# Hot-swap fan module for a 1U network switch

**Who and why**
- Data-centre staff replace a failed exhaust fan while the switch runs. Three modules sit side by side in the rear panel.

**Goals**
- Swap with one hand and no tool. No finger presses harder than 15 N to release it, wherever it grips. Pull-out 30 N at most.
- Stay home against a 40 N tug on the handle.
- Carry off 70 W at 15 K air rise: 4 l/s against 250 Pa, blown out at the panel.
- Show the host's status light at the panel, top left.

**Must fit** (seen from the panel)
- Bay 41.5 mm square, 67 mm deep to its stop; bay pitch 46 mm. At most 45 mm stands out.
- Mid-height windows in both side walls: 7.5 mm high, 1 mm deep, front edges 65.3 mm ahead of the stop.
- Floor tab 1.2 wide, 1.7 high, 11.2 left of centre, reaching 40 ahead of the stop. It blocks a module turned over.
- On the stop, 13.7 below centre: four 1.14 mm square pins, 10 long, pitch 3.96. From left: 12 V, ground, speed control, tachometer. Ground makes first, signals last.
- Level with them, two pointed 2 mm guide pins, 13 long, 17.8 apart.
- Upward green LED: 5.8 ahead of the stop, 14.7 left, 14.5 below centre.
- Fan fixing holes on the common 32 mm square.

**Limits**
- 90 g; 10 W.
- Runs at 0 to 40 °C inlet air for 40,000 h; stored at -30 to 60 °C.
- Plastics V-0, except labels and optics. Panel openings 6 mm at most. Earthed to the bay on all sides.

**Volume and cost**
- 300,000 a year at a factory cost of 9 dollars.

**Our shop**
- Cooling and enclosure maker with moulding, pressing, machining and assembly. Suppliers cover castings, sheet metal, springs, plating, motors, electronics, cables and print.

The designer's answer:

## What the bay leaves for a fan

Carrying off 70 W at 15 K takes 70 / (1.2 × 1005 × 15) = 3.9 l/s, so the working point is 4 l/s at 250 Pa. Air reaches the fan at up to 40 + 15 = 55 °C, where it weighs only 1.08 kg/m³ and the same 70 W take 4.3 l/s.

The 67 mm of bay depth divides into 22.5 for the connector, 28 for the fan, 6.2 for an outlet gap and about 10 for a collar. The body is 40 mm square, which leaves 0.75 mm a side.

| Choice | Alternative | Why it loses |
|---|---|---|
| One 40 × 28 fan | Two in series, 56 long | 22.5 + 56 + 6.2 + 10 = 95 mm; the bay has 67 |
| | A 20 mm deep fan | The motor alone is 24.2 mm long |
| Bought motor in our own frame | Bought framed fan | Its 40 mm flange meets the floor tab, which reaches 0.95 mm into the body's outline |
| Sprung metal catch | Plastic snap arm on the collar | 8 mm long, 0.8 thick, moved 1.6 mm: strain 1.5 × 0.8 × 1.6 / 8² = 3%, too much for repeated use |
| Plastic body with metal fingers | Steel sleeve, 0.5 mm | Adds 4 × 40 × 49 × 0.5 × 0.00785 = 31 g, for about 108 g in all |
| Levers hinged at the handle's nose | Levers hinged at the collar | The finger is only some 3 mm away, so 2.6 mm of travel needs a swing of about 50° |

## One stamping guards, earths and latches

The outlet needs a guard, the bay needs earthing, and the wall windows need two springs. A single phosphor bronze stamping does all three, which serves the 9 dollar aim better than a grille, a gasket and two springs.

It is 0.12 mm spring-temper strip. Hexagons 4.5 mm across flats, with 0.5 mm webs, are 5.2 mm at their widest. Ten fingers, three above, three below and two on each side, stand 1.4 to 1.6 mm proud of the body and press on the bay.

In the middle of each side is a latch finger 13.4 mm wide. Two flaps, lanced and bent up 35°, form its catch. Their cut edges face forward and engage the window by 1.0 mm.

The fingers are formed 3.5° further out than the levers let them stand, which keeps the levers tight. A full squeeze moves the tongue 2.6 mm, so the total bend is about 3.3 mm at 11 mm from the root:

- Force: 3 × 110,000 × (13.4 × 0.12³ / 12) × 3.3 / 11³ = 1.6 N.
- Root stress: 1.6 × 11 / (13.4 × 0.12² / 6) = 550 MPa, against a yield of about 700. In 0.2 mm strip it would be 910 MPa.

## Squeeze and pull in one grip

Two arms run forward from the collar and meet in a nose. Each lever turns on a 1 mm pin in the nose, 47.6 mm ahead of the collar's rear face. Its oval dish is centred 12.8 mm behind the pin, and its root bears on the latch finger 36.6 mm behind it. Mid-dish effort is 1.6 × 36.6 / 12.8 = 4.6 N.

After 4.1° the lever lands on the arm, which limits the strip's bend. The catch has then moved about 1.6 mm and clears the wall by 0.6 mm. The same grip pulls through dish, lug, pin, nose and collar, and three screws carry the pull on to the fan.

The body's side play of 0.75 mm is more than that clearance. With the module pushed to one side, 0.75 − 0.6 = 0.15 mm of one catch would stay in its window, while the other would engage by only 0.25 mm. Ribs on the spacers' sides therefore measure 41.1 mm across, which leaves 0.2 mm a side. With 0.1 mm the other way at the guide pins, 44 mm behind the ribs, the play at the catches, 11 mm ahead of them, is 0.2 + 0.3 × 11 / 44 = 0.28 mm.

## Air past the motor

The duct widens from 37.5 mm at the outlet to 38.0 mm at the inlet. Over the 37 mm impeller's blades this leaves a tip gap of 0.34 to 0.46 mm. Five blades face seven supports, six guide vanes and a strut for the leads. The numbers share no factor, so the blades pass the supports one at a time.

The hub covers the middle 23.6 mm of the outlet. The 6.2 mm gap opens π × 23.6 × 6.2 = 460 mm² round the hub's rim, about the hub's own area of 437 mm², so air also reaches the cells in front of it. Two identical 3.1 mm spacers fill the gap.

The inlet faces into the switch, but just after a live swap the blades still coast. A steel guard covers it, 4.5 mm from the blades, with slots up to 3.4 mm wide, seven spokes and a solid middle before the hub. It leaves 560 of the inlet ring's 700 mm² open. The top screw clamps its ear, and the connector holder's lugs keep its rim down.

## Plugging in live

All host pins are equally long, so the forks are set back instead: ground by 1.9 mm, 12 V by 3.1 and both signals by 4.3. The guide sockets have 5 mm mouths and engage before any contact. Four 1 mm leads run from the driver board along the strut, then through a tunnel in the frame's underside.

The host's LED needs no contact. A 3 mm light pipe uses the fourth corner hole, which has no screw.

## Pieces and how they are made

At 300,000 a year, moulds and a progressive die pay for themselves.

| Piece | Material | Process and what it asks |
|---|---|---|
| Bezel with handle | PC-ABS V0 | Moulded, two slides for the hinge knuckles; 1° draft |
| Lever, 2 | PA6-GF30 V0 | Moulded; one shape turned over serves both sides |
| Finger frame | Phosphor bronze, nickel-plated | Progressive die; one 0.4 mm bend radius |
| Spacer, 2 | PC-ABS V0 | Two-plate mould; one peg of each pair flattened for shrinkage |
| Fan frame | PBT-GF30 V0 | Moulded, four slides; pockets open sideways |
| Impeller | PBT-GF30 V0 | Straight-pull mould; blades don't overlap along the axis |
| Inlet guard | Stainless steel, 0.5 mm | Blanked flat |
| Connector holder | PA6 V0 | Moulded, two slides; drafted contact ways |
| Contact, 4 | Phosphor bronze, gold-plated | Blanked flat |
| Light pipe | Clear PC | Polished mould, parted in the plane of the bend |
| Driver board | FR4, 0.8 mm | Etched ring, surface-mounted |
| Type, holder and hub labels | PET | Die-cut |

Bought: a 12 V, 9 W ball-bearing motor, two coiled pins, one 3 × 40 and two 3 × 45 thread-forming screws, balancing putty and the serial label. The long screws also hold the connector. They are bright and the short one is black, to tell them apart.

## Order of assembly

1. Press and glue the impeller on the rotor cup and balance it. Solder the board to the stator and the leads to the board, glue the stator into the frame, clip in the rotor and stick on the hub label.
2. Solder the contacts to the leads and snap them into the holder. Lay the leads in strut and tunnel, then set the inlet guard and the holder on the fan.
3. Hook the levers into the bezel and press in their pins.
4. Push on the finger frame, its tongues entering the levers, then the spacers and the fan.
5. Drive the two long screws, then the short one. Slide in the light pipe and clip its foot. Label and test.

## Verdict on each target

The model below still lacks the lever guards and the less stressed catch that I ask for here, which holds up its release.

| Target | Verdict |
|---|---|
| One hand, no tool | To be tested, with the ribs' close fit in the bay. Pushed to one side, the module still has 0.6 − 0.28 = 0.32 mm clear at the catch |
| Finger effort 15 N | **Missed at the dish's front rim.** Mid-dish takes 4.6 N. A fingertip against the rim, centred 4 mm behind the pin, already needs 1.6 × 36.6 / 4 = 15 N, and I estimate 27 N under a 28 N pull. Separate guards, fixed to the nose once the levers are hooked in and pinned, must cover each lever from its tip back to where 15 N releases it under the full 30 N pull allowed; this length has to be worked out, and it shortens the grip |
| Pull-out 30 N | To be tested; forks and fingers press with about 20 N, or 6 N of drag at a friction of 0.3 |
| 40 N tug | To be tested; I estimate release at 58 N, with local yielding earlier. The load at which that starts has to be worked out; if it is below 40 N, the catch must be stiffened |
| 4 l/s at 250 Pa | To be tested with the inlet guard on, which costs some air, and also at the 4.3 l/s that 55 °C air asks; the fan is meant to give 10.4 l/s free and 600 Pa shut off |
| Light at the panel | Position met; brightness to be tested |
| 45 mm stand-out, 46 mm pitch | Met: 40.1 mm, and 43.5 mm wide over the catches |
| Bay, tab, pins, LED, 32 mm square | Met by size: 41.1 mm in the 41.5 mm bay; a way 2.8 wide and 1.8 deep for the tab, which takes up 1.2 and 0.95; contacts at 3.96, guide sockets at 17.8 and fixing holes at 32 mm; the light pipe's foot about 1.3 mm above the LED. Blind mating to be tested |
| Contact order | Met, in 1.2 mm steps |
| 90 g, 10 W | Met: 77 g, 9 W |
| Temperatures, 40,000 h | To be tested; ball bearings chosen for life |
| V-0 | V-0 grades chosen for the moulded pieces, except the clear light pipe; to be confirmed at their thinnest walls, and for the lead insulation, the putty and the bought motor's plastics |
| Openings 6 mm | Met: 5.2 mm |
| Earthing on all sides | Fingers on all four; shielding to be tested |
| 9 dollars | Not costed. One stamping for three jobs, one lever shape and a bought motor serve it; a single thicker spacer could save a piece |

Weak spots, both still open:

- The last 2.6 mm of each lever lies ahead of its pin and releases nothing; the guards must cover it.
- I estimate that the rims of the catch's reliefs just reach yield in a full squeeze. Before release, a relief radius above the present 0.25 mm, or another change to the catch, has to bring them below it.

design.py (build123d, millimetres) builds the pieces and their assembly, and ends with product, the parts list, where each made piece names the folder of its shop programs. Its other words: bodies: what moves as one, the first standing still; joins: how the copies of a body hold; joints: a tree, each at 0 in the pose drawn; stops: copies that meet at the end of a range; followers: pushed along until they touch; cables: drawn only; order: each copy with the way it comes from, and how far; show: about six seconds of the product at work; stands: false if it is held, hung or bolted down; mounted: what a wall, door or bench holds; pushed: stays until it is moved on; part_of: the larger machine; limbs: a latch, tab or flap that bends as part of its piece; yearly: how many are made in a year; spec: the ratings, loads, sizes and flows of such a product; turn: leaves its place by turning; tools: tool points with their payload.

FILE: design.py
"""Hot-swap fan module for a 1U network switch. The air runs along -x, from the connector to the handle."""
from math import atan2, cos, degrees, radians, sin, tan

from build123d import *


def polar(r, angle):
    return r * cos(radians(angle)), r * sin(radians(angle))


# The stack, from the bezel's rear face (x = 0) to the connector
SIDE, CORNER_R = 40, 3.3
HOLE_PITCH, HOLE_D = 32, 3.5  # fan 40 hole pattern
SHEET, SPACER_T, FAN_T = 0.12, 3.1, 28
SEAM_X = SHEET + SPACER_T
FAN_X = SEAM_X + SPACER_T
REAR_X = FAN_X + FAN_T
CORNER = HOLE_PITCH / 2
SCREWS = [(-CORNER, CORNER), (-CORNER, -CORNER), (CORNER, -CORNER)]  # the light pipe takes the fourth corner
DRAFT, SHUT_OFF = 1, 2.5

# Bezel
COLLAR, COLLAR_R, COLLAR_L, BROW_L, CHEEK_H = 39.3, 1.6, 14.7, 9.8, 25
RIM_R = 0.5
THROAT_D, THROAT_L, MOUTH = 35.8, 5.6, 36.1
NOSE_X, NOSE_W, NOSE_H, CROWN, SHOULDER_X, ARM_H = -50, 10.6, 9.6, 0.3, -39.5, 10.6
V_X, V_ANGLE, V_R, ARM_W = -49.5, 18, 1.75, 1.9
HOOD_H, HOOD_REAR_H, HOOD_R, NOTCH_H, NOTCH_R = 18.4, 19.6, 4, 16.1, 1.6
WINDOW_L, WINDOW_W, WINDOW_H = 13.4, 10.8, 3.6
RAIL_Y, RAIL_Z = 18.05, 6.9
PILOT_D, PILOT_L, PILOT_BOSS_D, CORING_D = 2.4, 8.4, 5, 2.5
CORINGS = [(i * y, j * z) for y, z in ((17.2, 11.7), (11.7, 17.2)) for i in (-1, 1) for j in (-1, 1)]

# Levers: each is hinged at its tip, ahead of its dish, and presses a latch finger with its root
LEVER_H, LEVER_T, LEVER_EDGE = 13.5, 3.6, 1.4
TIP_X, TIP_Y, KNEE_X, KNEE_R = -50.2, 10.1, -41.7, 27
HEEL_X, HEEL_R, ROOT_X, ROOT_Y = -17, 9, -10.6, 20.8
DISH_X, DISH_L, DISH_H, DISH_DEPTH = -34.8, 25.4, 8.8, 1.3
EYE_X, EYE_L, EYE_H = -15, 3.1, 8.8
SLOT_W, BAR_L, ROOT_BEVEL = 0.7, 0.9, 0.25
PIVOT_X, PIVOT_Y, KNUCKLE_D, KNUCKLE_H, PLAY = -47.6, 5.8, 2.9, 7.8, 0.15  # in the gap between nose and lever
PIN_HOLE, PIN_D, PIN_L, PIN_TOP, PIN_EYE = 1, 1.05, 8, 3.5, 1.2  # coiled pin ISO 8750, which closes to its hole
CLAW_X, CLAW_L, CLAW_Z = -12.2, 2.2, 7.6
PINCH = 4.1  # degrees, until the root lands on the arm

# Finger frame of spring-temper C5210 strip: grille, EMI fingers and two latch fingers
BEND_R, FLARE, FINGER_R = 0.4, 9, 1.1
FINGER_L, CREASE_L, LIP_L, LIP_ANGLE = 10.5, 9, 1.7, 21
FINGER_END, FINGER_GAP, MIDDLE_W, LATCH_W = 19.3, 1.2, 12, 13.4
LATCH_L, JOGGLE, TONGUE_L, TONGUE_W = 9.1, 1.5, 3.1, 8.2
LATCH_FLARE, LATCH_FREE = 4.5, 8  # held back by the lever just inside the walls of a 41.5 bay, and as formed
CATCH_AT, CATCH_SLIT, RELIEF_R = 5.9, 0.25, 0.25
FLAP_L, FLAP_W, FLAP_SKEW, FLAP_RISE = 3.2, 1.8, 40, 35  # two make a catch 1.1 high, with its cut edges square to the pull
CELL_PITCH, CELL_WEB = 5, 0.5

# Spacers, two back to back
SPACER_W, SPACER_R = 39.8, 4
RIBS_W, RIBS_FROM, RIBS_L = 41.1, 5, 10  # side ribs, 0.2 from each wall of the bay; the type label passes between them
PLENUM_D, SPACER_HOLE = 36.4, 3.3
PEGS, SEAM_PEGS, PEG_D, PEG_L = CORINGS[1:3], CORINGS[5:7], CORING_D - 0.1, 2  # they line up bezel, grille, spacers and fan

# Fan, along its own z from the outlet face
FLANGE_T, DUCT_OUT, POST_W, POST_STEP = 4, 41.2, 6.6, 0.2
DUCT_D, BASE_D, BASE_T, BASE_H, RIB_W = 37.5, 23.6, 1.5, 8, 1.2
VANES, VANE_T, VANE_H, VANE_LEAN = 7, 1, 7.4, 2.3  # one of them is the strut that carries the leads
LEAD_D, LEAD_ANGLE, LEAD_R, GROOVE, TUNNEL_D, BORE_FLARE = 1, 237, 21.3, 2.2, 2.8, 0.13
SLIT, SLIT_LEAD_IN, KEEPERS, KEEPER_PITCH, KEEPER_L, KEEPER_GAP = 2.1, 0.25, 4, 7.5, 2.5, 1.25
KEY_Y, KEY_W, KEY_H = 11.2, 2.8, 1.8  # way for a tab in the bay's floor, which stops a module that is turned over
TUBE_D, TUBE_Z, BOSS_D, BOARD_Z, BOARD_D, BOARD_HOLE, BOARD_T = 7, 0.3, 10, 5.5, 21, 7.3, 0.8
COIL_PINS = [polar(7.2, LEAD_ANGLE + 180 + a) for a in (9, -9)]  # between two ribs
LEAD_PADS = [polar(8, LEAD_ANGLE + a) for a in (-27, -9, 9, 27)]
CUP_D, CUP_Z, CUP_TOP, SHAFT_D = 21, 8.8, 24.5, 2
BITE, GLUE = 0.05, 0.08  # a side: what crush ribs overlap in a press fit, and the least gap for glue
HUB_D, HUB_TOP, TIP_D, BLADES = 23.6, 27, 37, 5
POCKET_R, POCKET_W, POCKET_DEPTH = 9, 2, 1.2  # for balancing putty
BLADE = [(10, 0, 1.1), (14.5, 14, 1.4), (18.5, 29, 1.7), (21.5, 44, 2), (23.5, 58, 2)]  # height, angle, width
GUARD_D, GUARD_T, GUARD_SPOKE, GUARD_SLOTS = 39.2, 0.5, 1, [(18.6, 15.5), (14.7, 11.3)]  # on the inlet; each slot's outer and inner radius

# Connector holder, from the fan's rear face
BLOCK_X, BLOCK_L, BLOCK_W, BLOCK_H, BLOCK_Z = 4.5, 18, 24, 6, -13.7
LUG_L, LUG_W, LUG_ROOT = 6.5, 7.8, 10
EAR_X, EAR_L, EAR_W, EAR_T = 11.5, 11, 5.8, 2.2
CLIP_T, CLIP_BARB = 0.8, 0.35
WAYS, WAY_PITCH, POST = 4, 3.96, 1.14  # header of 3.96 mm pitch, square pins of 1.14
WAY_H, SET_BACKS = 3.55, (4.3, 4.3, 1.9, 3.1)  # tachometer, PWM, ground, 12 V: ground makes first, the signals last
GUIDE_D, GUIDE_MOUTH, GUIDE_Y, GUIDE_L = 2.4, 5, 8.9, 13.5
CONTACT_T, CONTACT_H, CONTACT_L, TAIL_L = 0.8, 3.3, 13.5, 3
TINE_W, TINE_SET, BARB_L, BARB_H, BARB_ROOM = 0.75, 0.15, 1.4, 2.08, 2.4

# Light pipe, screws and labels
PIPE_D, PIPE_TIP, PIPE_X, PIPE_R, PIPE_LEAN, PIPE_DROP = 3, -12, 51, 10, 2.5, 29.2
SCREW_D, HEAD_D, HEAD_H = 3, 5.3, 2
SCREW_L, LONG_SCREW_L, SINK = 40, 45, 0.7
SINK_D = HEAD_D + 0.4  # takes the holder's two spigots
LUG_SEAT = LONG_SCREW_L - SCREW_L - SINK  # the long screws engage by 6.4, the top one by 5.2
FILM, LABEL_X = 0.1, 17
TYPE_LABEL, HOLDER_LABEL, HUB_LABEL_D = (32, 6.3), (7.4, 19), 19.6

ROOT = (SIDE - SHEET) / 2  # where the fingers leave the grille
SIDE_LEGS = [(FINGER_L, FLARE)]  # length, and degrees outward
TOP_LEGS = [(CREASE_L, FLARE), (LIP_L, FLARE - LIP_ANGLE)]
LATCH_LEGS = [(LATCH_L, LATCH_FLARE), (JOGGLE - 0.5, LATCH_FLARE - 90)]
TONGUE_LEGS = [(LATCH_L, LATCH_FLARE), (JOGGLE, LATCH_FLARE - 90), (TONGUE_L, 0)]
TONGUE_Y = ROOT + LATCH_L * sin(radians(LATCH_FLARE)) - JOGGLE * cos(radians(LATCH_FLARE))
FLAP_BEND = radians(FLAP_RISE) * (BEND_R + SHEET / 2)
FLAP = [(0, 0), (FLAP_L, 0), (FLAP_L, FLAP_BEND), (FLAP_W * tan(radians(FLAP_SKEW)), FLAP_BEND + FLAP_W), (0, FLAP_BEND)]  # in the flat, along and across its root
FLAP_PLACE = Pos(CATCH_SLIT / 2 + FLAP_BEND * sin(radians(FLAP_SKEW)), 0) * Rot(Z=FLAP_SKEW)
FLAP_POINTS = [(FLAP_PLACE * Pos(point)).position for point in FLAP]  # across and along the finger
SLOT_Y = TONGUE_Y + SHEET / 2 - SLOT_W / 2  # the tongue bears on the slot's outer wall
LEAD_Y, LEAD_Z = polar(LEAD_R, LEAD_ANGLE)
AXIS_Z = ROOT + CREASE_L * sin(radians(FLARE)) + SHEET / 2
WAY_YS = [(k - (WAYS - 1) / 2) * WAY_PITCH for k in range(WAYS)]
BLOCK_TOP, BLOCK_END = BLOCK_Z + BLOCK_H / 2, BLOCK_X + BLOCK_L
TIPS = [(BLOCK_END - back, y) for back, y in zip(SET_BACKS, WAY_YS)]
FOOT_Y = CORNER - (CORNER - BLOCK_TOP + EAR_T / 2) * tan(radians(PIPE_LEAN))
CELL_ROW = CELL_PITCH * sin(radians(60))
COLLAR_Z = BLOCK_TOP - CORNER + 0.1
LOW = (Align.CENTER, Align.CENTER, Align.MIN)


def corners():
    return GridLocations(HOLE_PITCH, HOLE_PITCH, 2, 2)


def pivots():
    return Locations((PIVOT_X, -PIVOT_Y), (PIVOT_X, PIVOT_Y))


def arm_y(x):
    """The inner face of a handle arm."""
    return (x - V_X) * tan(radians(V_ANGLE))


def hoods(inset, front, rear):
    """The walls round the levers' roots, or the notches in them. front, rear: height and corner radius."""
    with BuildPart() as pair:
        for x, section in ((-COLLAR_L, front), (0, rear)):
            with BuildSketch(Plane.YZ.offset(x)):
                with Locations((arm_y(x) + inset + 8, 0)):
                    RectangleRounded(16, *section)
        loft(ruled=True)
        mirror(about=Plane.XZ)
    return pair.part


def handle_arms():
    root_x = 1 - COLLAR_L
    with BuildPart() as handle:
        with BuildSketch() as plan:
            half = [(NOSE_X, NOSE_W / 2 - 0.15), (SHOULDER_X, NOSE_W / 2), (root_x, arm_y(root_x) + ARM_W), (root_x, arm_y(root_x))]
            with BuildLine():
                outline = Polyline(*[(x, -y) for x, y in half], (V_X, 0), *half[::-1])
                ThreePointArc(outline @ 0, (NOSE_X - CROWN, 0), outline @ 1)
            make_face()
            fillet(plan.vertices().sort_by_distance((V_X, 0))[0], V_R)
            fillet(plan.vertices().filter_by_position(Axis.X, SHOULDER_X - 1, SHOULDER_X + 1), 10)
        extrude(amount=ARM_H, both=True)
        with BuildSketch(Plane.XZ):
            Polygon((NOSE_X - 1, -NOSE_H / 2), (root_x, -ARM_H / 2), (root_x, ARM_H / 2), (NOSE_X - 1, NOSE_H / 2), align=None)
        extrude(amount=SIDE, both=True, mode=Mode.INTERSECT)
        fillet(handle.edges().filter_by(lambda e: e.center().X < NOSE_X + 0.1 or e.center().X < root_x - 0.1 and abs(e.center().Z) > 1), 0.8)
    return handle.part


def nose_pocket():
    """The coring of the nose, with room for the levers' lugs; it runs out as a groove inside the arms."""
    with BuildPart() as pocket:
        for depth in (0, 20):
            with BuildSketch(Plane.YZ.offset(PIVOT_X + depth)):
                Rectangle(WINDOW_W + 2 * depth * tan(radians(SHUT_OFF)), WINDOW_H + depth * tan(radians(1.1 * DRAFT)))
        loft(ruled=True)
        with pivots():
            Cylinder(KNUCKLE_D / 2 + PLAY, WINDOW_H)
    return pocket.part


def make_bezel():
    with BuildPart() as funnel:
        with BuildSketch():
            Polygon((0, 0), (0, THROAT_D / 2 + 0.1), (-THROAT_L, THROAT_D / 2), (-THROAT_L - 10, THROAT_D / 2 + 14), (-20, THROAT_D / 2 + 14), (-20, 0), align=None)
        revolve(axis=Axis.X)
        with BuildSketch(Plane.YZ):
            RectangleRounded(MOUTH, MOUTH, COLLAR_R)
        extrude(amount=-20, taper=-DRAFT * 0.6, mode=Mode.INTERSECT)
        add(hoods(0, (HOOD_H, HOOD_R), (HOOD_REAR_H, 0.3)), mode=Mode.SUBTRACT)
    with BuildPart() as bezel:
        with BuildSketch(Plane.YZ):
            RectangleRounded(COLLAR, COLLAR, COLLAR_R)
        extrude(amount=-COLLAR_L - 1, taper=DRAFT)
        with BuildSketch(Plane.XZ):  # the cheeks stand further forward than the brow
            with BuildLine():
                Line((-COLLAR_L, 0), (-COLLAR_L, CHEEK_H / 2))
                TangentArc((-COLLAR_L, CHEEK_H / 2), (-BROW_L, SIDE / 2), tangent=(0, 1))
                Polyline((-BROW_L, SIDE / 2), (0, SIDE / 2), (0, 0))
                mirror(about=Plane.XZ)
            make_face()
        extrude(amount=SIDE, both=True, mode=Mode.INTERSECT)
        add(funnel, mode=Mode.SUBTRACT)
        add(hoods(ARM_W, (NOTCH_H, NOTCH_R), (NOTCH_H - 0.5, NOTCH_R)), mode=Mode.SUBTRACT)
        front = bezel.faces().filter_by(lambda f: f.center().X < -BROW_L and f.normal_at().X < -0.3 and f.geom_type in (GeomType.PLANE, GeomType.CYLINDER))
        fillet([e for e in front.edges() if sum(e in f.edges() for f in front) == 1], RIM_R)
        with BuildSketch(Plane.YZ):  # rails in the notches, under which the levers' claws rest
            with GridLocations(COLLAR / 2 + RAIL_Y, 2 * RAIL_Z + 1.6, 2, 2):
                Rectangle(COLLAR / 2 - RAIL_Y, 1.6)
        extrude(amount=RIM_R - COLLAR_L, taper=DRAFT)
        add(handle_arms())
        add(nose_pocket(), mode=Mode.SUBTRACT)
        with Locations((PIVOT_X + WINDOW_L / 2, 0)):
            Box(WINDOW_L, 2 * WINDOW_W, WINDOW_H, mode=Mode.SUBTRACT)
        with BuildSketch(Plane.XY.offset(WINDOW_H / 2), Plane.XY.offset(-KNUCKLE_H / 2)):  # knuckles for the levers' pins
            with Locations((PIVOT_X, 0)):
                SlotCenterToCenter(2 * PIVOT_Y, KNUCKLE_D, rotation=90)
            with pivots():
                Circle(PIN_HOLE / 2, mode=Mode.SUBTRACT)
        extrude(amount=(KNUCKLE_H - WINDOW_H) / 2)
        with Locations(Plane.YZ.rotated((0, 0, 180))):
            with Locations(*[(-y, z) for y, z in SCREWS]):
                Cone(PILOT_BOSS_D / 2, PILOT_BOSS_D / 2 - 0.2, BROW_L, align=LOW)
                Cone(PILOT_D / 2 + 0.04, PILOT_D / 2 - 0.04, PILOT_L, align=LOW, mode=Mode.SUBTRACT)
                Cone(SCREW_D / 2 + 0.1, PILOT_D / 2, 0.4, align=LOW, mode=Mode.SUBTRACT)
            with Locations(*CORINGS):
                Cone(CORING_D / 2, CORING_D / 2 - 0.1, THROAT_L, align=LOW, mode=Mode.SUBTRACT)
            with Locations((-CORNER, CORNER)):
                Cone(PIPE_D / 2 + 0.1, PIPE_D / 2 + 0.35, COLLAR_L, align=LOW, mode=Mode.SUBTRACT)
    return bezel.part


def lever_line(depth):
    """The lever's outer face in plan, or a parallel so far beneath it."""
    slope = Vector(HEEL_X - KNEE_X, ROOT_Y - TIP_Y).get_angle(Vector(1, 0))
    shift = depth * tan(radians(slope / 2))
    points = [(TIP_X, TIP_Y - depth), (KNEE_X + shift, TIP_Y - depth), (HEEL_X + shift, ROOT_Y - depth), (ROOT_X, ROOT_Y - depth)]
    with BuildLine(mode=Mode.PRIVATE) as line:
        FilletPolyline(*points, radius=[KNEE_R + depth, HEEL_R - depth])
    return line.line


def lever_layer(top, bottom, height=LEVER_H):
    """What lies between two depths under the lever's outer face."""
    with BuildPart() as layer:
        with BuildSketch():
            with BuildLine():
                add([lever_line(top), lever_line(bottom)])
                Line((TIP_X, TIP_Y - top), (TIP_X, TIP_Y - bottom))
                Line((ROOT_X, ROOT_Y - top), (ROOT_X, ROOT_Y - bottom))
            make_face()
        extrude(amount=height / 2, both=True)
    return layer.part


def dish_layer(top, bottom, margin):
    with BuildPart() as layer:
        add(lever_layer(top, bottom))
        with BuildSketch(Plane.XZ):
            with Locations((DISH_X, 0)):
                SlotOverall(DISH_L - 2 * margin, DISH_H - 2 * margin)
        extrude(amount=-SIDE, mode=Mode.INTERSECT)
    return layer.part


def make_lever():
    with BuildPart() as lever:
        add(lever_layer(0, LEVER_T))
        fillet(lever.faces().sort_by(Axis.X)[0].edges().filter_by(Axis.Y), 2.6)
        fillet((lever.edges() - lever.faces().sort_by(Axis.X)[-1].edges()).filter_by(Axis.Y, reverse=True).filter_by(lambda e: e.center().X < TIP_X + 0.1 or abs(e.center().Z) > 1), LEVER_EDGE)
        add(dish_layer(-1, DISH_DEPTH, 0), mode=Mode.SUBTRACT)
        fillet(lever.edges(Select.LAST).filter_by(Axis.Y, reverse=True), 0.55)
        with Locations((EYE_X, ROOT_Y, 0)):
            Box(EYE_L, 12, EYE_H, mode=Mode.SUBTRACT)
        with Locations((ROOT_X, SLOT_Y, 0)):  # the tongue passes over a short bar and tilts freely behind it
            Box(2 * BAR_L, SLOT_W, EYE_H, mode=Mode.SUBTRACT)
            with Locations((-BAR_L, SLOT_W / 2)):
                Box(EYE_L, LEVER_T, EYE_H, align=(Align.MAX, Align.MAX, Align.CENTER), mode=Mode.SUBTRACT)
        with BuildSketch():  # the root is bevelled where it lands on the arm
            inner = ROOT_Y - LEVER_T
            Polygon((CLAW_X + 0.1, inner), (ROOT_X, inner), (ROOT_X, inner + ROOT_BEVEL), align=None)
        extrude(amount=LEVER_H, both=True, mode=Mode.SUBTRACT)
        with Locations((PIVOT_X, PIVOT_Y)):  # room for the nose's knuckles, and the lug between them
            Cylinder(KNUCKLE_D / 2 + PLAY, KNUCKLE_H + 4 * PLAY, mode=Mode.SUBTRACT)
        with BuildSketch():
            with Locations((PIVOT_X, PIVOT_Y)):
                Circle(KNUCKLE_D / 2)
                Rectangle(KNUCKLE_D, KNUCKLE_D / 2 + 2 * PLAY, align=(Align.CENTER, Align.MIN))
                Circle(PIN_EYE / 2, mode=Mode.SUBTRACT)
        extrude(amount=WINDOW_H / 2 - PLAY, both=True)
        with BuildSketch(Plane.YZ.offset(CLAW_X)):  # claws that stop the root under the bezel's rails
            face, back = RAIL_Y - CLAW_X * tan(radians(DRAFT)), ROOT_Y - LEVER_T + 0.05
            Polygon((back, EYE_H / 2 + 0.5), (face, EYE_H / 2 + 0.5), (face, CLAW_Z), (face - 0.5, CLAW_Z), (back, LEVER_H / 2), align=None)
            mirror(about=Plane.XZ)
        extrude(amount=-CLAW_L)
    return lever.part


def finger(legs, width, centre=0, corner=FINGER_R):
    """A strip that leaves the grille's +x edge. legs: (length, degrees outward), along the middle of the sheet."""
    points = [Vector(FINGER_END, SHEET / 2), Vector(ROOT, SHEET / 2)]
    for length, angle in legs:
        points.append(points[-1] + Vector(sin(radians(angle)), -cos(radians(angle))) * length)
    with BuildPart() as strip:
        with BuildSketch(Plane.XZ.offset(-centre)):
            with BuildLine():
                FilletPolyline(*points, radius=BEND_R + SHEET / 2)
            trace(line_width=SHEET)
        extrude(amount=width / 2, both=True)
        end = strip.faces().sort_by_distance((points[-1].X, centre, points[-1].Y))[0]
        if corner:
            fillet(end.edges().sort_by(SortBy.LENGTH)[:2], corner)
    return strip.part


def catch_opening():
    """What a catch takes from its finger: two flaps, the slit between them, and a round relief at each end of their roots."""
    with BuildSketch(mode=Mode.PRIVATE) as opening:
        Polygon((0, 0), *FLAP_POINTS[:-1], (0, FLAP_POINTS[-2].Y), align=None)
        with Locations(FLAP_PLACE * Pos(FLAP_L, 0) * Pos(polar(RELIEF_R, 60))):
            Circle(RELIEF_R)
        mirror(about=Plane.YZ)
        Circle(FLAP_PLACE.position.X)
    return opening.sketch

def latch_finger():
    bend = Axis((0, 0, BEND_R + SHEET / 2), (1, 0, 0))
    with BuildPart() as flap:
        with BuildSketch(Plane.XZ):
            Rectangle(FLAP_L, SHEET, align=(Align.MIN, Align.CENTER))
        revolve(axis=bend, revolution_arc=FLAP_RISE)
        with BuildSketch(Plane(Pos(bend.position) * Rot(X=FLAP_RISE) * Pos(0, -FLAP_BEND, -bend.position.Z))):
            Polygon(*FLAP[2:], align=None)
        extrude(amount=SHEET / 2, both=True)
    outward = Vector(cos(radians(LATCH_FLARE)), 0, sin(radians(LATCH_FLARE)))
    seat = Plane(Vector(ROOT, 0, SHEET / 2) + outward.cross(Vector(0, -1, 0)) * CATCH_AT, (0, -1, 0), outward)
    with BuildPart() as latch:
        add(finger(LATCH_LEGS, LATCH_W, corner=0))
        add(finger(TONGUE_LEGS, TONGUE_W))
        extrude(seat * catch_opening(), amount=SHEET, both=True, mode=Mode.SUBTRACT)
        add(seat.location * FLAP_PLACE * flap.part)
        add(mirror(seat.location * FLAP_PLACE * flap.part, Plane.XZ, mode=Mode.PRIVATE))
    return latch.part


def honeycomb():
    with BuildSketch(mode=Mode.PRIVATE) as cells:
        rows = [((i + (j + 1) % 2 / 2) * CELL_PITCH, j * CELL_ROW) for i in range(-4, 5) for j in range(-4, 5)]
        with Locations(*rows):
            RegularPolygon((CELL_PITCH - CELL_WEB) / 2, 6, major_radius=False, rotation=30)
        Circle(THROAT_D / 2, mode=Mode.INTERSECT)
    return [cell for cell in cells.faces() if cell.area > 3]


def outer_fingers(middle_w):
    """Width and centre of the two fingers beside a middle one."""
    inner = middle_w / 2 + FINGER_GAP
    return [(FINGER_END - inner, side * (FINGER_END + inner) / 2) for side in (-1, 1)]

def make_finger_frame():
    sides = [latch_finger(), *(finger(SIDE_LEGS, *f) for f in outer_fingers(LATCH_W))]
    tops = [finger(TOP_LEGS, *f) for f in [(MIDDLE_W, 0), *outer_fingers(MIDDLE_W)]]
    with BuildPart() as frame:
        with BuildSketch():
            Rectangle(2 * FINGER_END, 2 * FINGER_END)
            add(honeycomb(), mode=Mode.SUBTRACT)
            with corners():
                Circle(HOLE_D / 2, mode=Mode.SUBTRACT)
            with Locations(*[(-y, z) for y, z in PEGS]):
                Circle(CORING_D / 2, mode=Mode.SUBTRACT)
        extrude(amount=SHEET)
        with PolarLocations(0, 2):
            add(sides)
        with PolarLocations(0, 2, 90):
            add(tops)
    return frame.part


def make_spacer():
    with BuildPart() as spacer:
        with BuildSketch():
            RectangleRounded(SPACER_W, SPACER_W, SPACER_R)
        extrude(amount=SPACER_T, taper=DRAFT)
        with BuildSketch(Plane.XZ.offset(RIBS_FROM), Plane.XZ.offset(-RIBS_FROM - RIBS_L)):  # ribs that centre the module between the bay's side walls, sloped to enter
            half = [(RIBS_W / 2, 0), (RIBS_W / 2 - 0.03, SPACER_T / 2), (SPACER_W / 2 - 0.1, SPACER_T)]
            Polygon(*half, *[(-x, z) for x, z in half[::-1]], align=None)
        extrude(amount=RIBS_L)
        Cone(PLENUM_D / 2 + 0.06, PLENUM_D / 2, SPACER_T, align=LOW, mode=Mode.SUBTRACT)
        with corners():
            Cone(SPACER_HOLE / 2 + 0.06, SPACER_HOLE / 2, SPACER_T, align=LOW, mode=Mode.SUBTRACT)
        for (first, second), z, length in ((PEGS, SPACER_T, PEG_L), (SEAM_PEGS, 0, -PEG_L)):  # the second peg is flattened toward the first, and takes up shrinkage
            with BuildSketch(Plane.XY.offset(z)):
                with Locations(first):
                    Circle(PEG_D / 2)
                with Locations(second):
                    SlotOverall(PEG_D, PEG_D / 2, rotation=degrees(atan2(-second[0], second[1])))
            extrude(amount=length, taper=2)
        with Locations(*[(-y, z) for y, z in SEAM_PEGS]):
            Cone(CORING_D / 2, CORING_D / 2 - 0.06, SPACER_T, align=LOW, mode=Mode.SUBTRACT)
    return spacer.part


def motor_base():
    """A ribbed cup with the bearing tube's seat, on guide vanes that turn the swirl straight."""
    seat, rim = TUBE_D / 2 + GLUE, BOARD_D / 2 + 0.15
    with BuildPart() as vane:
        with BuildSketch(Plane.YZ.offset(rim + 0.35)):
            with BuildLine():
                up = polar(1, 90 + DRAFT)
                face = TangentArc((-VANE_T / 2, 0), (-VANE_LEAN - VANE_T / 2, VANE_H), tangent=up)
                back = TangentArc((VANE_T / 2, 0), (-VANE_LEAN + 0.2, VANE_H + 0.4), tangent=up)
                Line(face @ 0, back @ 0)
                Line(face @ 1, back @ 1)
            make_face()
        extrude(amount=DUCT_D / 2 - rim)
        with Locations(((seat + rim) / 2 + 0.5, 0)):
            Wedge(rim - seat, BOARD_Z, RIB_W, 0, 0.06, rim - seat, RIB_W - 0.06, rotation=(90, 0, 0), align=(Align.CENTER, Align.MIN, Align.CENTER))
    with BuildPart() as base:
        with BuildSketch(Plane.XZ):
            Polygon((seat, 0), (BASE_D / 2, 0), (BASE_D / 2 - 0.08, BASE_H), (rim + 0.07, BASE_H), (rim, BASE_T), (BOSS_D / 2, BASE_T),
                    (BOSS_D / 2 - 0.1, BOARD_Z), (seat + 0.06, BOARD_Z), align=None)
        revolve()
        with PolarLocations(TUBE_D / 2 - BITE + 0.4, 6):  # crush ribs centre the bearing tube while its glue sets
            Cone(0.4, 0.36, BOARD_Z - 0.3, align=LOW)
        with PolarLocations(0, VANES - 1, LEAD_ANGLE + 360 / VANES, 360 - 360 / VANES):
            add(vane)
        with BuildSketch(Plane.YZ.rotated((0, 0, LEAD_ANGLE)).offset(rim + 0.35)):  # the strut for the leads
            side = [(GROOVE / 2 + 0.95, 0), (GROOVE / 2 + 0.9, GROOVE + 0.6), (VANE_T / 2, VANE_H)]
            Polygon(*side, *[(-y, z) for y, z in side[::-1]], align=None)
        extrude(amount=DUCT_D / 2 - rim)
    return base.part


def make_fan_frame():
    half, bore, duct = SIDE / 2, DUCT_D / 2, DUCT_OUT / 2
    with BuildPart() as frame:
        with BuildSketch():  # the duct and its two flanges
            Rectangle(SIDE, SIDE)
        extrude(amount=FAN_T)
        with BuildSketch(Plane.XZ):
            inlet = FAN_T - FLANGE_T
            Polygon((0, 0), (SIDE, 0), (SIDE, FLANGE_T - 0.5), (duct, FLANGE_T + 0.1), (duct, inlet - 0.7), (duct + 0.6, inlet - 0.1), (SIDE, inlet + 0.5), (SIDE, FAN_T), (0, FAN_T), align=None)
        revolve(mode=Mode.INTERSECT)
        with BuildSketch():  # corner posts
            for angle in (45, -45):
                Rectangle(2 * SIDE, POST_W, rotation=angle)
            RectangleRounded(SIDE - 2 * POST_STEP, SIDE - 2 * POST_STEP, CORNER_R, mode=Mode.INTERSECT)
        extrude(amount=FAN_T)
        with BuildSketch():
            RectangleRounded(SIDE, SIDE, CORNER_R)
        extrude(amount=FAN_T, mode=Mode.INTERSECT)
        with Locations((LEAD_Y - 0.7, 2 - half)):  # the wall round the leads' tunnel
            Box(6.2, 4, FAN_T, align=LOW)
        Cone(bore, bore + 0.25, FAN_T, align=LOW, mode=Mode.SUBTRACT)
        add(motor_base())
        with PolarLocations(LEAD_R, 1, LEAD_ANGLE):  # the leads run out along their strut
            Box(LEAD_R - BOARD_D / 2 + 1, GROOVE, GROOVE, align=(Align.MAX, Align.CENTER, Align.MIN), mode=Mode.SUBTRACT)
        with PolarLocations(8.2, 1, LEAD_ANGLE):
            Box(3, 5, BASE_T, align=LOW, mode=Mode.SUBTRACT)
        with BuildSketch(Plane.XZ.offset(half)):  # and back through a tunnel, whose slit has short lips on alternate sides
            with Locations((LEAD_Y, FAN_T / 2)):
                Rectangle(SLIT, FAN_T)
                with Locations(*[((-1) ** k * KEEPER_GAP, (k - (KEEPERS - 1) / 2) * KEEPER_PITCH) for k in range(KEEPERS)]):
                    RectangleRounded(SLIT, KEEPER_L, 0.4, mode=Mode.SUBTRACT)  # a lead weaves past them unsqueezed, and can't come out straight
        extrude(amount=-half - LEAD_Z, mode=Mode.SUBTRACT)
        chamfer(frame.edges(Select.LAST).group_by(Axis.Y)[0].filter_by(lambda e: abs(e.center().X - LEAD_Y) < SLIT), SLIT_LEAD_IN)
        for places, d in (([(LEAD_Y, LEAD_Z)], TUNNEL_D), (corners().locations, HOLE_D)):
            with Locations(*places):
                Cone(d / 2 + BORE_FLARE, d / 2, FAN_T / 2, align=LOW, mode=Mode.SUBTRACT)
                with Locations((0, 0, FAN_T / 2)):
                    Cone(d / 2, d / 2 + BORE_FLARE, FAN_T / 2, align=LOW, mode=Mode.SUBTRACT)
        with Locations(*[(y, z, FAN_T - SINK) for y, z in SCREWS[1:]]):
            Cylinder(SINK_D / 2, SINK, align=LOW, mode=Mode.SUBTRACT)
        with Locations(*PEGS):
            Cylinder(CORING_D / 2, PEG_L + 0.6, align=LOW, mode=Mode.SUBTRACT)
        with Locations((KEY_Y, -half, FAN_T)):
            Box(KEY_W, 2 * KEY_H, 3 * FLANGE_T, mode=Mode.SUBTRACT)
    return frame.part


def under_blade(margin=0):
    """The room beneath one blade, from its middle surface round to where the mould's halves meet."""
    (foot, *_), (top, lead, _) = BLADE[0], BLADE[-1]
    with BuildPart() as room:
        for z, start, _ in BLADE:
            end = lead + 2 + 7 * (top - z) / (top - foot) - margin
            with BuildSketch(Plane.XY.offset(z)):
                Polygon(*[Vector(r, 0).rotate(Axis.Z, a) for r, a in ((8, start), (25, start), (25, end), (8, end))], align=None)
        loft()
    return room.part


def make_impeller():
    hub, cup = HUB_D / 2, CUP_D / 2
    with BuildPart() as blade:
        for z, angle, width in BLADE:
            with BuildSketch(Plane.XY.offset(z)):
                with PolarLocations((CUP_D + TIP_D) / 4 + 0.6, 1, angle):
                    Rectangle((TIP_D - CUP_D) / 2, width)
        loft()
        Cylinder(TIP_D / 2, FAN_T, BLADE[-1][1], align=None, mode=Mode.INTERSECT)
    with BuildPart() as pad:  # beneath a blade the hub is drafted the other way
        with Locations((0, 0, CUP_Z)):
            Cone(hub + 0.05, hub + 0.5, CUP_TOP - CUP_Z, align=LOW)
            Cylinder(cup + 0.5, FAN_T, align=LOW, mode=Mode.SUBTRACT)
        add(under_blade(), mode=Mode.INTERSECT)
    with BuildPart() as impeller:
        with BuildSketch(Plane.XZ):  # glue fills the drafted gap round the cup
            Polygon((cup + 0.3, CUP_Z), (hub - 0.05, CUP_Z), (hub, BLADE[0][0]), (hub - 0.25, HUB_TOP), (0, HUB_TOP),
                    (0, CUP_TOP), (cup + GLUE, CUP_TOP), align=None)
        revolve()
        fillet(impeller.edges().filter_by(GeomType.CIRCLE).sort_by(Axis.Z)[-1], 1)
        with Locations((0, 0, CUP_TOP - 12)):  # crush ribs centre it
            with PolarLocations(cup - BITE + 0.5, 2 * BLADES):
                Cone(0.38, 0.5, 12, align=LOW)
        with BuildSketch(Plane.XY.offset(HUB_TOP)):  # a ring of pockets for balancing putty
            Circle(POCKET_R + POCKET_W / 2)
            Circle(POCKET_R - POCKET_W / 2, mode=Mode.SUBTRACT)
            with PolarLocations(POCKET_R, 2 * BLADES, 90 / BLADES):
                Rectangle(2 * POCKET_W, 0.9, mode=Mode.SUBTRACT)
        extrude(amount=-POCKET_DEPTH, mode=Mode.SUBTRACT)
        with PolarLocations(0, BLADES):
            add(blade.part + pad.part)
    return impeller.part


def make_inlet_guard():
    """Slots before the blades and a solid middle before the hub, with an ear for the top screw."""
    with BuildPart() as guard:
        with BuildSketch():
            Circle(GUARD_D / 2)
            with Locations(SCREWS[0]):
                Circle(HEAD_D / 2 + 0.4)
                Rectangle(6, 6, align=(Align.MIN, Align.MAX))
                Circle(HOLE_D / 2, mode=Mode.SUBTRACT)
        extrude(amount=GUARD_T)
        with BuildSketch():
            for outer, inner in GUARD_SLOTS:
                Circle(outer)
                Circle(inner, mode=Mode.SUBTRACT)
            with PolarLocations(0, VANES, 135):
                Rectangle(GUARD_D / 2, GUARD_SPOKE, align=(Align.MIN, Align.CENTER), mode=Mode.SUBTRACT)
        extrude(amount=GUARD_T, mode=Mode.SUBTRACT)
    return guard.part


def make_putty():
    with BuildPart() as dab:
        Cylinder(POCKET_W / 2 - 0.1, POCKET_DEPTH - 0.2, align=LOW)
    return dab.part


def make_motor_stator():  # bearing tube, wound core, and the bobbin's skirt and pins on the board
    with BuildPart() as stator:
        with Locations((0, 0, TUBE_Z)):
            Cylinder(TUBE_D / 2, 20.7, align=LOW)
        chamfer(stator.edges().sort_by(Axis.Z)[0], 0.3)
        with Locations((0, 0, BOARD_Z + BOARD_T)):
            Cylinder(TUBE_D / 2 + 0.9, 4, align=LOW)
        with Locations((0, 0, CUP_Z + 0.7)):
            Cylinder(8.3, 11, align=LOW)
        with Locations(*[(x, y, BOARD_Z - 1) for x, y in COIL_PINS]):
            Cylinder(0.3, 6, align=LOW)
        Cylinder(SHAFT_D / 2 + 0.02, FAN_T, align=LOW, mode=Mode.SUBTRACT)
    return stator.part


def make_motor_rotor():  # drawn steel cup, magnet ring and shaft
    with BuildPart() as rotor:
        with Locations((0, 0, CUP_Z)):
            Cylinder(CUP_D / 2, CUP_TOP - CUP_Z, align=LOW)
            fillet(rotor.edges().sort_by(Axis.Z)[-1], 0.8)
            Cylinder(8.6, CUP_TOP - CUP_Z - 1.5, align=LOW, mode=Mode.SUBTRACT)
        with Locations((0, 0, TUBE_Z + 1)):
            Cylinder(SHAFT_D / 2, CUP_TOP - TUBE_Z - 1, align=LOW)
    return rotor.part


def make_driver_board():
    with BuildPart() as board:
        with BuildSketch():
            Circle(BOARD_D / 2)
            Circle(BOARD_HOLE / 2, mode=Mode.SUBTRACT)
            with Locations(*COIL_PINS, *LEAD_PADS):
                Circle(0.4, mode=Mode.SUBTRACT)
        extrude(amount=BOARD_T)
    return board.part


def barb_windows():
    with BuildPart() as windows:
        with BuildSketch(Plane.XY.offset(BLOCK_Z + BARB_ROOM)):
            with Locations(*[(tip - BARB_L / 2, y) for tip, y in TIPS]):
                Rectangle(BARB_L + 0.2, POST + 0.7)
        extrude(amount=-BLOCK_H, taper=-0.55)
    return windows.part


def make_holder():
    edge, inner, foot_x = CORNER + LUG_W / 2, CORNER - SINK_D / 2, PIPE_X - REAR_X
    with BuildPart() as lug:
        with BuildSketch(Plane.XY.offset(LUG_W - edge)):
            Polygon((-1, inner), (BLOCK_X - 2.5, inner), (BLOCK_X + 0.2, BLOCK_W / 2 - 2.5), (LUG_ROOT, BLOCK_W / 2 - 2.5), (LUG_ROOT, BLOCK_W / 2), (LUG_L, edge), (-1, edge), align=None)
        extrude(amount=-LUG_W, taper=DRAFT * 0.6)
        with BuildSketch(Plane.YZ):  # the leads and the bay's key pass under the block
            RectangleRounded(SIDE, 2 * edge - 0.1, CORNER_R)
            with Locations((0, BLOCK_TOP - BLOCK_H)):
                Rectangle(2 * KEY_Y + KEY_W, LUG_W, align=(Align.CENTER, Align.MAX), mode=Mode.SUBTRACT)
        extrude(amount=BLOCK_END, mode=Mode.INTERSECT)
        with Locations(Plane.YZ):  # a recess that keeps the inlet guard's rim down
            Cylinder(GUARD_D / 2 + 0.2, GUARD_T, align=LOW, mode=Mode.SUBTRACT)
        with Locations(Plane.YZ * Pos(CORNER, -CORNER)):
            with Locations((0, 0, 0.1 - SINK)):  # a spigot sets it on the fan
                Cylinder(SINK_D / 2 - 0.12, SINK, align=LOW)
                Cone(HOLE_D / 2, HOLE_D / 2 - 0.1, LUG_SEAT + SINK, align=LOW, mode=Mode.SUBTRACT)
            with Locations((0, 0, LUG_SEAT)):
                Cone(HEAD_D / 2 + 0.15, HEAD_D / 2 + 0.25, LUG_ROOT, align=LOW, mode=Mode.SUBTRACT)
    with BuildPart() as holder:
        with BuildSketch(Plane.XY.offset(LUG_W - edge)) as plan:
            with Locations((BLOCK_X + BLOCK_L / 2, 0)):
                RectangleRounded(BLOCK_L, BLOCK_W, 0.5)
        extrude(amount=BLOCK_TOP - LUG_W + edge)
        extrude(plan.sketch, amount=BLOCK_TOP - LUG_W + edge - BLOCK_H, taper=DRAFT)
        add([lug.part, mirror(lug.part, Plane.XZ, mode=Mode.PRIVATE)])
        with BuildSketch(Plane.XY.offset(BLOCK_TOP)):  # the ear, whose clip holds the light pipe's foot over the host's LED
            with Locations((EAR_X + EAR_L / 2, BLOCK_W / 2 + EAR_W / 2 - 0.5)):
                RectangleRounded(EAR_L, EAR_W + 1, 0.5)
            seat = PIPE_D / 2 + 0.1
            for x, y, width in ((foot_x, FOOT_Y, 2 * seat), (foot_x - seat - CLIP_T - 0.5, BLOCK_W / 2 + 0.6, 1)):
                with Locations((x, y + EAR_W / 2)):
                    SlotCenterToCenter(EAR_W, width, rotation=90, mode=Mode.SUBTRACT)
            with Locations((foot_x - seat, FOOT_Y + seat + 0.2)):
                Ellipse(CLIP_BARB + 0.1, 1)
        extrude(amount=-EAR_T)
        for tip, y in TIPS:  # for each contact a loose cross-shaped way, a window for its barbs and a funnel for its pin
            for size in ((CONTACT_T + 0.3, WAY_H), (POST + 0.4, POST + 0.4)):  # at the narrow end; the draft opens it toward the mouth
                with BuildSketch(Plane.YZ.offset(tip)):
                    with Locations((y, BLOCK_Z)):
                        Rectangle(*size)
                extrude(amount=BLOCK_X - tip, taper=-0.55, mode=Mode.SUBTRACT)
            with BuildSketch(Plane.YZ.offset(BLOCK_END)):
                with Locations((y, BLOCK_Z)):
                    Rectangle(3.2, 3.2)
            extrude(amount=-1.3, taper=35, mode=Mode.SUBTRACT)
            with Locations((tip, y, BLOCK_Z)):
                Box(8, POST + 0.3, POST + 0.3, align=(Align.MIN, Align.CENTER, Align.CENTER), mode=Mode.SUBTRACT)
        add(barb_windows(), mode=Mode.SUBTRACT)
        with Locations(Plane.YZ.offset(BLOCK_END).rotated((0, 0, 180))):  # sockets for the host's guide pins
            with Locations((GUIDE_Y, BLOCK_Z), (-GUIDE_Y, BLOCK_Z)):
                Cone(GUIDE_D / 2, GUIDE_D / 2 - 0.13, GUIDE_L, align=LOW, mode=Mode.SUBTRACT)
                Cone(GUIDE_MOUTH / 2, GUIDE_D / 2 - 0.1, 2.2, align=LOW, mode=Mode.SUBTRACT)
    return holder.part


def make_contact():
    """A tuning fork, from its tips back. Its barbs snap into the holder's window, and the host's pin then locks them there."""
    tail, root, grip, inner = -CONTACT_L, TAIL_L - CONTACT_L, POST / 2 - TINE_SET, POST / 2 + 0.05
    outer = inner + TINE_W
    half = [(tail + 1.6, 0.35), (tail, 0.35), (tail, CONTACT_H / 2), (root - 0.5, CONTACT_H / 2), (root + 0.5, outer),  # the lead is soldered in the tail's slot
            (-BARB_L, outer), (-BARB_L, BARB_H), (0.2 - BARB_L, BARB_H), (0, outer + 0.15),
            (0, grip + 0.35), (-0.9, grip), (-1.4, grip), (-2.2, inner), (root + 0.4, inner), (root, inner - 0.3)]
    with BuildPart() as contact:
        with BuildSketch():
            Polygon(*[(x, -y) for x, y in half], *half[::-1], align=None)
        extrude(amount=CONTACT_T)
    return contact.part


def make_light_pipe():
    with BuildPart() as pipe:
        with BuildLine(Plane.XZ):
            FilletPolyline((PIPE_TIP, 0), (PIPE_X, 0), (PIPE_X, -PIPE_DROP), radius=PIPE_R)
        with BuildSketch(Plane.YZ.offset(PIPE_TIP)):
            Circle(PIPE_D / 2)
        sweep()
        fillet(pipe.edges().sort_by(Axis.X)[0], 0.8)
        with Locations((PIPE_X, 0, COLLAR_Z)):  # the collar that stands on the ear
            Cylinder(PIPE_D / 2 + 0.8, 1.4, align=LOW)
    return pipe.part


def label(length, width, radius):
    with BuildPart() as film:
        with BuildSketch():
            RectangleRounded(length, width, radius)
        extrude(amount=FILM)
    return film.part


def make_type_label():
    return label(*TYPE_LABEL, 0.6)


def make_holder_label():
    return label(*HOLDER_LABEL, 0.8)


def make_hub_label():
    with BuildPart() as film:
        Cylinder(HUB_LABEL_D / 2, FILM, align=LOW)
    return film.part


def make_serial_label():
    return dish_layer(DISH_DEPTH - FILM, DISH_DEPTH, 0.6)


def make_pivot_pin():
    with BuildPart() as pin:
        with Locations((0, 0, -PIN_L / 2)):
            Cylinder(PIN_D / 2, PIN_L)
        chamfer(pin.edges().filter_by(GeomType.CIRCLE), 0.15)
    return pin.part


def make_screw(length):
    with BuildPart() as screw:
        Cylinder(HEAD_D / 2, HEAD_H, align=LOW)
        fillet(screw.edges().sort_by(Axis.Z)[-1], 1.2)
        with Locations((0, 0, -length)):
            Cylinder(SCREW_D / 2, length, align=LOW)
        with BuildSketch(Plane.XY.offset(HEAD_H)):  # cross recess
            Rectangle(2.8, 0.7)
            Rectangle(0.7, 2.8)
        extrude(amount=-1.4, mode=Mode.SUBTRACT)
    return screw.part


def across(x, y=0, z=0):
    """The place of a piece whose own z lies along the module."""
    return Plane.YZ.offset(x).location * Pos(y, AXIS_Z + z)

if __name__ == "__main__":
    axis, fan = Pos(0, 0, AXIS_Z), across(FAN_X)
    lever, spacer, contact, type_label, long_screw = make_lever(), make_spacer(), make_contact(), make_type_label(), make_screw(LONG_SCREW_L)
    assembly = Compound(children=[
        axis * make_bezel(),  # Bezel-1
        axis * Rot(X=180) * lever,  # Lever-1
        axis * lever,  # Lever-2
        *[axis * Pos(PIVOT_X, y, PIN_TOP) * make_pivot_pin() for y in (-PIVOT_Y, PIVOT_Y)],  # Pivot pin
        across(0) * make_finger_frame(),  # Finger frame-1
        *[across(SEAM_X) * Rot(Y=turn) * spacer for turn in (180, 0)],  # Spacer
        fan * make_fan_frame(),  # Fan frame-1
        fan * make_motor_stator(),  # Motor stator-1
        fan * make_motor_rotor(),  # Motor rotor-1
        fan * make_impeller(),  # Impeller-1
        across(FAN_X + HUB_TOP - POCKET_DEPTH, POCKET_R) * make_putty(),  # Balancing putty-1
        across(FAN_X + BOARD_Z) * make_driver_board(),  # Driver board-1
        across(REAR_X) * make_inlet_guard(),  # Inlet guard-1
        axis * Pos(REAR_X, 0, 0) * make_holder(),  # Connector holder-1
        *[axis * Pos(REAR_X + tip, y + CONTACT_T / 2, BLOCK_Z) * Rot(X=90) * contact for tip, y in TIPS],  # Contact
        axis * Pos(0, CORNER, CORNER) * Rot(X=-PIPE_LEAN) * make_light_pipe(),  # Light pipe-1
        across(REAR_X + GUARD_T, *SCREWS[0]) * make_screw(SCREW_L),  # Top screw-1
        *[across(REAR_X + LUG_SEAT, y, -CORNER) * long_screw for y in (-CORNER, CORNER)],  # Holder screw
        *[axis * Rot(X=turn) * Pos(LABEL_X, 0, SIDE / 2) * type_label for turn in (0, 90)],  # Type label
        axis * Rot(X=180) * make_serial_label(),  # Serial label-1
        axis * Pos(REAR_X + BLOCK_END - 5, 0, BLOCK_TOP) * make_holder_label(),  # Holder label-1
        across(FAN_X - FILM) * make_hub_label(),  # Hub label-1
    ])


def lead(k):
    """From a pad of the board, along the strut and through the tunnel to a contact."""
    side, layer = (k // 2 - 0.5) * (LEAD_D + 0.02), (k in (0, 3)) * (LEAD_D + 0.02)
    out = Vector(0, *polar(1, LEAD_ANGLE))
    groove = Vector(FAN_X + 0.6 + layer, 0, AXIS_Z) + Vector(1, 0, 0).cross(out) * side
    tunnel = groove + out * (LEAD_R + 0.5 - layer)
    tip, y = TIPS[k]
    way = [((FAN_X + BOARD_Z, LEAD_PADS[k][0], AXIS_Z + LEAD_PADS[k][1]), (-1, 0, 0)), (groove + out * 10, out), (groove + out * (LEAD_R - 2), out),
           ((FAN_X + 3, tunnel.Y, tunnel.Z), (1, 0, 0)), ((REAR_X, tunnel.Y, tunnel.Z), (1, 0, 0)),
           ((REAR_X + 2.2, y - 2, AXIS_Z + BLOCK_Z - 1.6 - 0.5 * k), (0, 1, 0.6)),
           ((REAR_X + BLOCK_X, y, AXIS_Z + BLOCK_Z), (1, 0, 0)), ((REAR_X + tip - CONTACT_L + 1, y, AXIS_Z + BLOCK_Z), (1, 0, 0))]
    return [["frame", list(point), list(direction)] for point, direction in way]


def made(folder, material, finish, **more):
    return {"folder": folder, "material": material, "finish": finish, **more}


def screw(length, finish):
    return {"bought": f"pan head thread-forming screw for plastics {SCREW_D} x {length}", "material": "steel", "finish": finish, "grams": 0.05 * length,
            "threads": [{"male": True, "d": SCREW_D, "pitch": -1.34, "from": [0, 0, 0], "to": [0, 0, -length]}]}


MOTOR = "outer-rotor fan motor 12 V 9 W, two ball bearings, 19000 rpm, for fan 40 x 28, 22 CFM 600 Pa"  # flow and pressure are the whole fan's
CONTACTS = [f"Contact-{k + 1}" for k in range(WAYS)]
SIDES = [("near", "Lever-1", -1), ("far", "Lever-2", 1)]
FRONT, REAR = [-1, 0, 0], [1, 0, 0]

product = {
    "name": "Hot-swap fan module for a network switch",
    "yearly": 300000,
    "part_of": "network switch", "stands": False, "mounted": ["Finger frame-1", "Connector holder-1"],  # by the bay's walls and the host's pins

    "pieces": {
        "Bezel": made("bezel", "PC-ABS V0", "#2e2f34 plastic"),
        "Lever": made("lever", "PA6-GF30 V0", "#35424c plastic"),
        "Finger frame": made("finger_frame", "phosphor bronze", "nickel", flexible=True),
        "Spacer": made("spacer", "PC-ABS V0", "#3e4146 plastic"),
        "Fan frame": made("fan_frame", "PBT-GF30 V0", "#242426 plastic"),
        "Impeller": made("impeller", "PBT-GF30 V0", "#242426 plastic"),
        "Inlet guard": made("inlet_guard", "stainless steel", "stainless steel"),
        "Driver board": made("driver_board", "FR4", "green"),
        "Connector holder": made("holder", "PA6 V0", "#242426 plastic"),
        "Contact": made("contact", "phosphor bronze", "gold", flexible=True),
        "Light pipe": made("light_pipe", "PC", "clear"),
        "Type label": made("type_label", "PET", "white plastic"),
        "Serial label": {"bought": "blank self-adhesive polyester label 26 x 7.6, round ends, on the roll", "material": "PET", "finish": "white plastic", "grams": 0.03},
        "Holder label": made("holder_label", "PET", "white plastic"),
        "Hub label": made("hub_label", "PET", "#9a9a9a plastic"),
        "Motor stator": {"bought": MOTOR, "material": "steel and copper", "finish": "copper", "grams": 14},
        "Motor rotor": {"bought": MOTOR, "material": "steel", "finish": "zinc steel", "grams": 11},
        "Balancing putty": {"bought": "epoxy balancing putty", "material": "epoxy", "finish": "blue plastic", "grams": 0.01},  # as much as the balancer asks, and where
        "Pivot pin": {"bought": f"coiled spring pin ISO 8750 {PIN_HOLE} x {PIN_L}", "material": "stainless steel", "finish": "stainless steel", "grams": 0.04},
        "Top screw": screw(SCREW_L, "black zinc steel"),
        "Holder screw": screw(LONG_SCREW_L, "zinc steel"),  # bright, to tell it from the shorter one
    },
    "bodies": {"frame": ["Fan frame-1"], "rotor": ["Motor rotor-1", "Impeller-1", "Balancing putty-1"], "near lever": ["Lever-1", "Serial label-1"], "far lever": ["Lever-2"]},
    "joins": [
        ["Motor stator-1", "Fan frame-1", "press"], ["Motor stator-1", "Fan frame-1", "glue"],
        ["Impeller-1", "Motor rotor-1", "press"], ["Impeller-1", "Motor rotor-1", "glue"], ["Balancing putty-1", "Impeller-1", "glue"],
        ["Driver board-1", "Motor stator-1", "solder"], ["Driver board-1", "Fan frame-1", "glue"],
        *[[copy, "Connector holder-1", "snap"] for copy in (*CONTACTS, "Light pipe-1")],
        ["Pivot pin-1", "Bezel-1", "press"], ["Pivot pin-2", "Bezel-1", "press"],
        ["Type label-1", "Fan frame-1", "glue"], ["Type label-2", "Fan frame-1", "glue"], ["Hub label-1", "Fan frame-1", "glue"],
        ["Serial label-1", "Lever-1", "glue"], ["Holder label-1", "Connector holder-1", "glue"],
    ],
    "joints": [
        {"name": "fan", "type": "hinge", "on": "frame", "moves": "rotor", "at": [FAN_X + CUP_Z, 0, AXIS_Z], "axis": REAR},
        *[{"name": f"{side} lever", "type": "hinge", "on": "frame", "moves": f"{side} lever", "at": [PIVOT_X, way * PIVOT_Y, AXIS_Z], "axis": [0, 0, -way], "range": [0, PINCH]} for side, _, way in SIDES],
    ],
    # each latch finger bends along its length, and springs back by itself with its lever
    "limbs": [{"name": f"{side} latch", "of": "Finger frame-1", "box": [[way * ROOT - 3, -LATCH_W / 2 - 0.3, -15], [way * ROOT + 3, LATCH_W / 2 + 0.3, -BEND_R]],
               "at": [-BEND_R, way * ROOT, AXIS_Z], "axis": [0, 0, way], "range": [0, 16]} for side, _, way in SIDES],
    "followers": [{"joint": f"{side} latch", "between": [f"{side} latch", copy], "pushed": True} for side, copy, _ in SIDES],
    "stops": [{"joint": f"{side} lever", "at": end, "between": [copy, "Bezel-1"]} for side, copy, _ in SIDES for end in (0, PINCH)],
    "cables": [{"d": LEAD_D, "finish": f"{colour} plastic", "through": lead(k)} for k, colour in enumerate(("yellow", "blue", "black", "red"))],  # tachometer, PWM, ground, 12 V
    "order": [
        {"group": "motor", "steps": [
            {"put": ["Motor stator-1", "Motor rotor-1"]},  # the rotor is clipped in only after tube and cup are pressed, which spares the bearings
            {"put": ["Impeller-1"], "from": REAR, "travel": 20},
            {"put": ["Balancing putty-1"], "from": REAR, "travel": 5},  # balanced to G6.3, in these pockets and inside the cup's mouth, once the glue has set
            {"put": ["Driver board-1"], "from": FRONT, "travel": 10}]},  # soldered against the bobbin's skirt
        {"group": "fan", "steps": [
            {"put": ["Fan frame-1"]},
            {"put": ["@motor"], "from": REAR, "travel": 30},  # until the board is clamped between skirt and boss
            {"put": ["Hub label-1"], "from": FRONT, "travel": 5}]},
        {"group": "connector", "steps": [
            {"put": ["Connector holder-1"]},
            {"put": CONTACTS, "from": FRONT, "travel": 22},  # already soldered to the fan's leads, which are not yet in their tunnel
            {"put": ["Holder label-1"], "from": [0, 0, 1], "travel": 5}]},
        {"group": "wired fan", "steps": [
            {"put": ["@fan"]},  # its leads are laid one by one in strut and tunnel, while the outlet face is open
            {"put": ["Inlet guard-1"], "from": REAR, "travel": 10},
            {"put": ["@connector"], "from": REAR, "travel": 10}]},
        {"put": ["Bezel-1"]},
        *[{"put": [copy], "turn": {"at": [-COLLAR_L, way * PIVOT_Y, AXIS_Z], "axis": [0, 0, -way], "angle": 3}, "path": [[-7, 0, 0], [0, way * 15, 0]]} for _, copy, way in SIDES],
        {"put": ["Pivot pin-1", "Pivot pin-2"], "from": [0, 0, -1], "travel": 12},
        {"put": ["Finger frame-1"], "from": REAR, "travel": 16},  # the latch fingers are held in to enter the levers
        {"put": ["Spacer-1"], "from": REAR, "travel": 10},
        {"put": ["Spacer-2"], "from": REAR, "travel": 10},
        {"put": ["@wired fan"], "from": REAR, "travel": 10},  # its leads already lie below the face that seats
        {"put": ["Holder screw-1", "Holder screw-2"], "from": REAR, "travel": 65},
        {"put": ["Top screw-1"], "from": REAR, "travel": 65},
        {"put": ["Light pipe-1"], "turn": {"at": [0, CORNER, AXIS_Z + CORNER], "axis": REAR, "angle": 10}, "from": REAR, "travel": 70},
        {"put": ["Type label-1"], "from": [0, 0, 1], "travel": 5},
        {"put": ["Type label-2", "Serial label-1"], "from": [0, -1, 0], "travel": 15},
    ],
    "show": [
        {"move": {"fan": 2160}, "seconds": 3.5, "steady": True},
        {"move": {"near lever": PINCH, "far lever": PINCH}, "seconds": 1.2},
        {"move": {"near lever": 0, "far lever": 0}, "seconds": 1.2},
    ],
    "spec": {
        "size": [107, 45, 43], "grams": 77, "volts": 12, "watts": 9, "rpm": 19000,
        "celsius": [-40, 70],
        "mates": [["Fan frame-1", "fan 40"]],
        "swap": {"pull": FRONT, "grip": "Lever-1", "release": "near lever", "tools": False},  # both levers are gripped and pinched together
        "air": {"in": REAR, "watts": 80, "rise": 15},
        "amps": {"Contact-3": 2.5, "Contact-4": 2.5},  # what the stalled coil would take without the bridge's limit; 0.75 at full speed
        "loads": [{"on": "Bezel-1", "newtons": 50, "way": FRONT, "at": [NOSE_X + 1, 0, AXIS_Z]},
                  {"on": "Lever-1", "newtons": 25, "way": FRONT, "at": [DISH_X, DISH_DEPTH - (TIP_Y + 3), AXIS_Z]}, {"joint": "near lever", "newtons": 30}],
    },
}
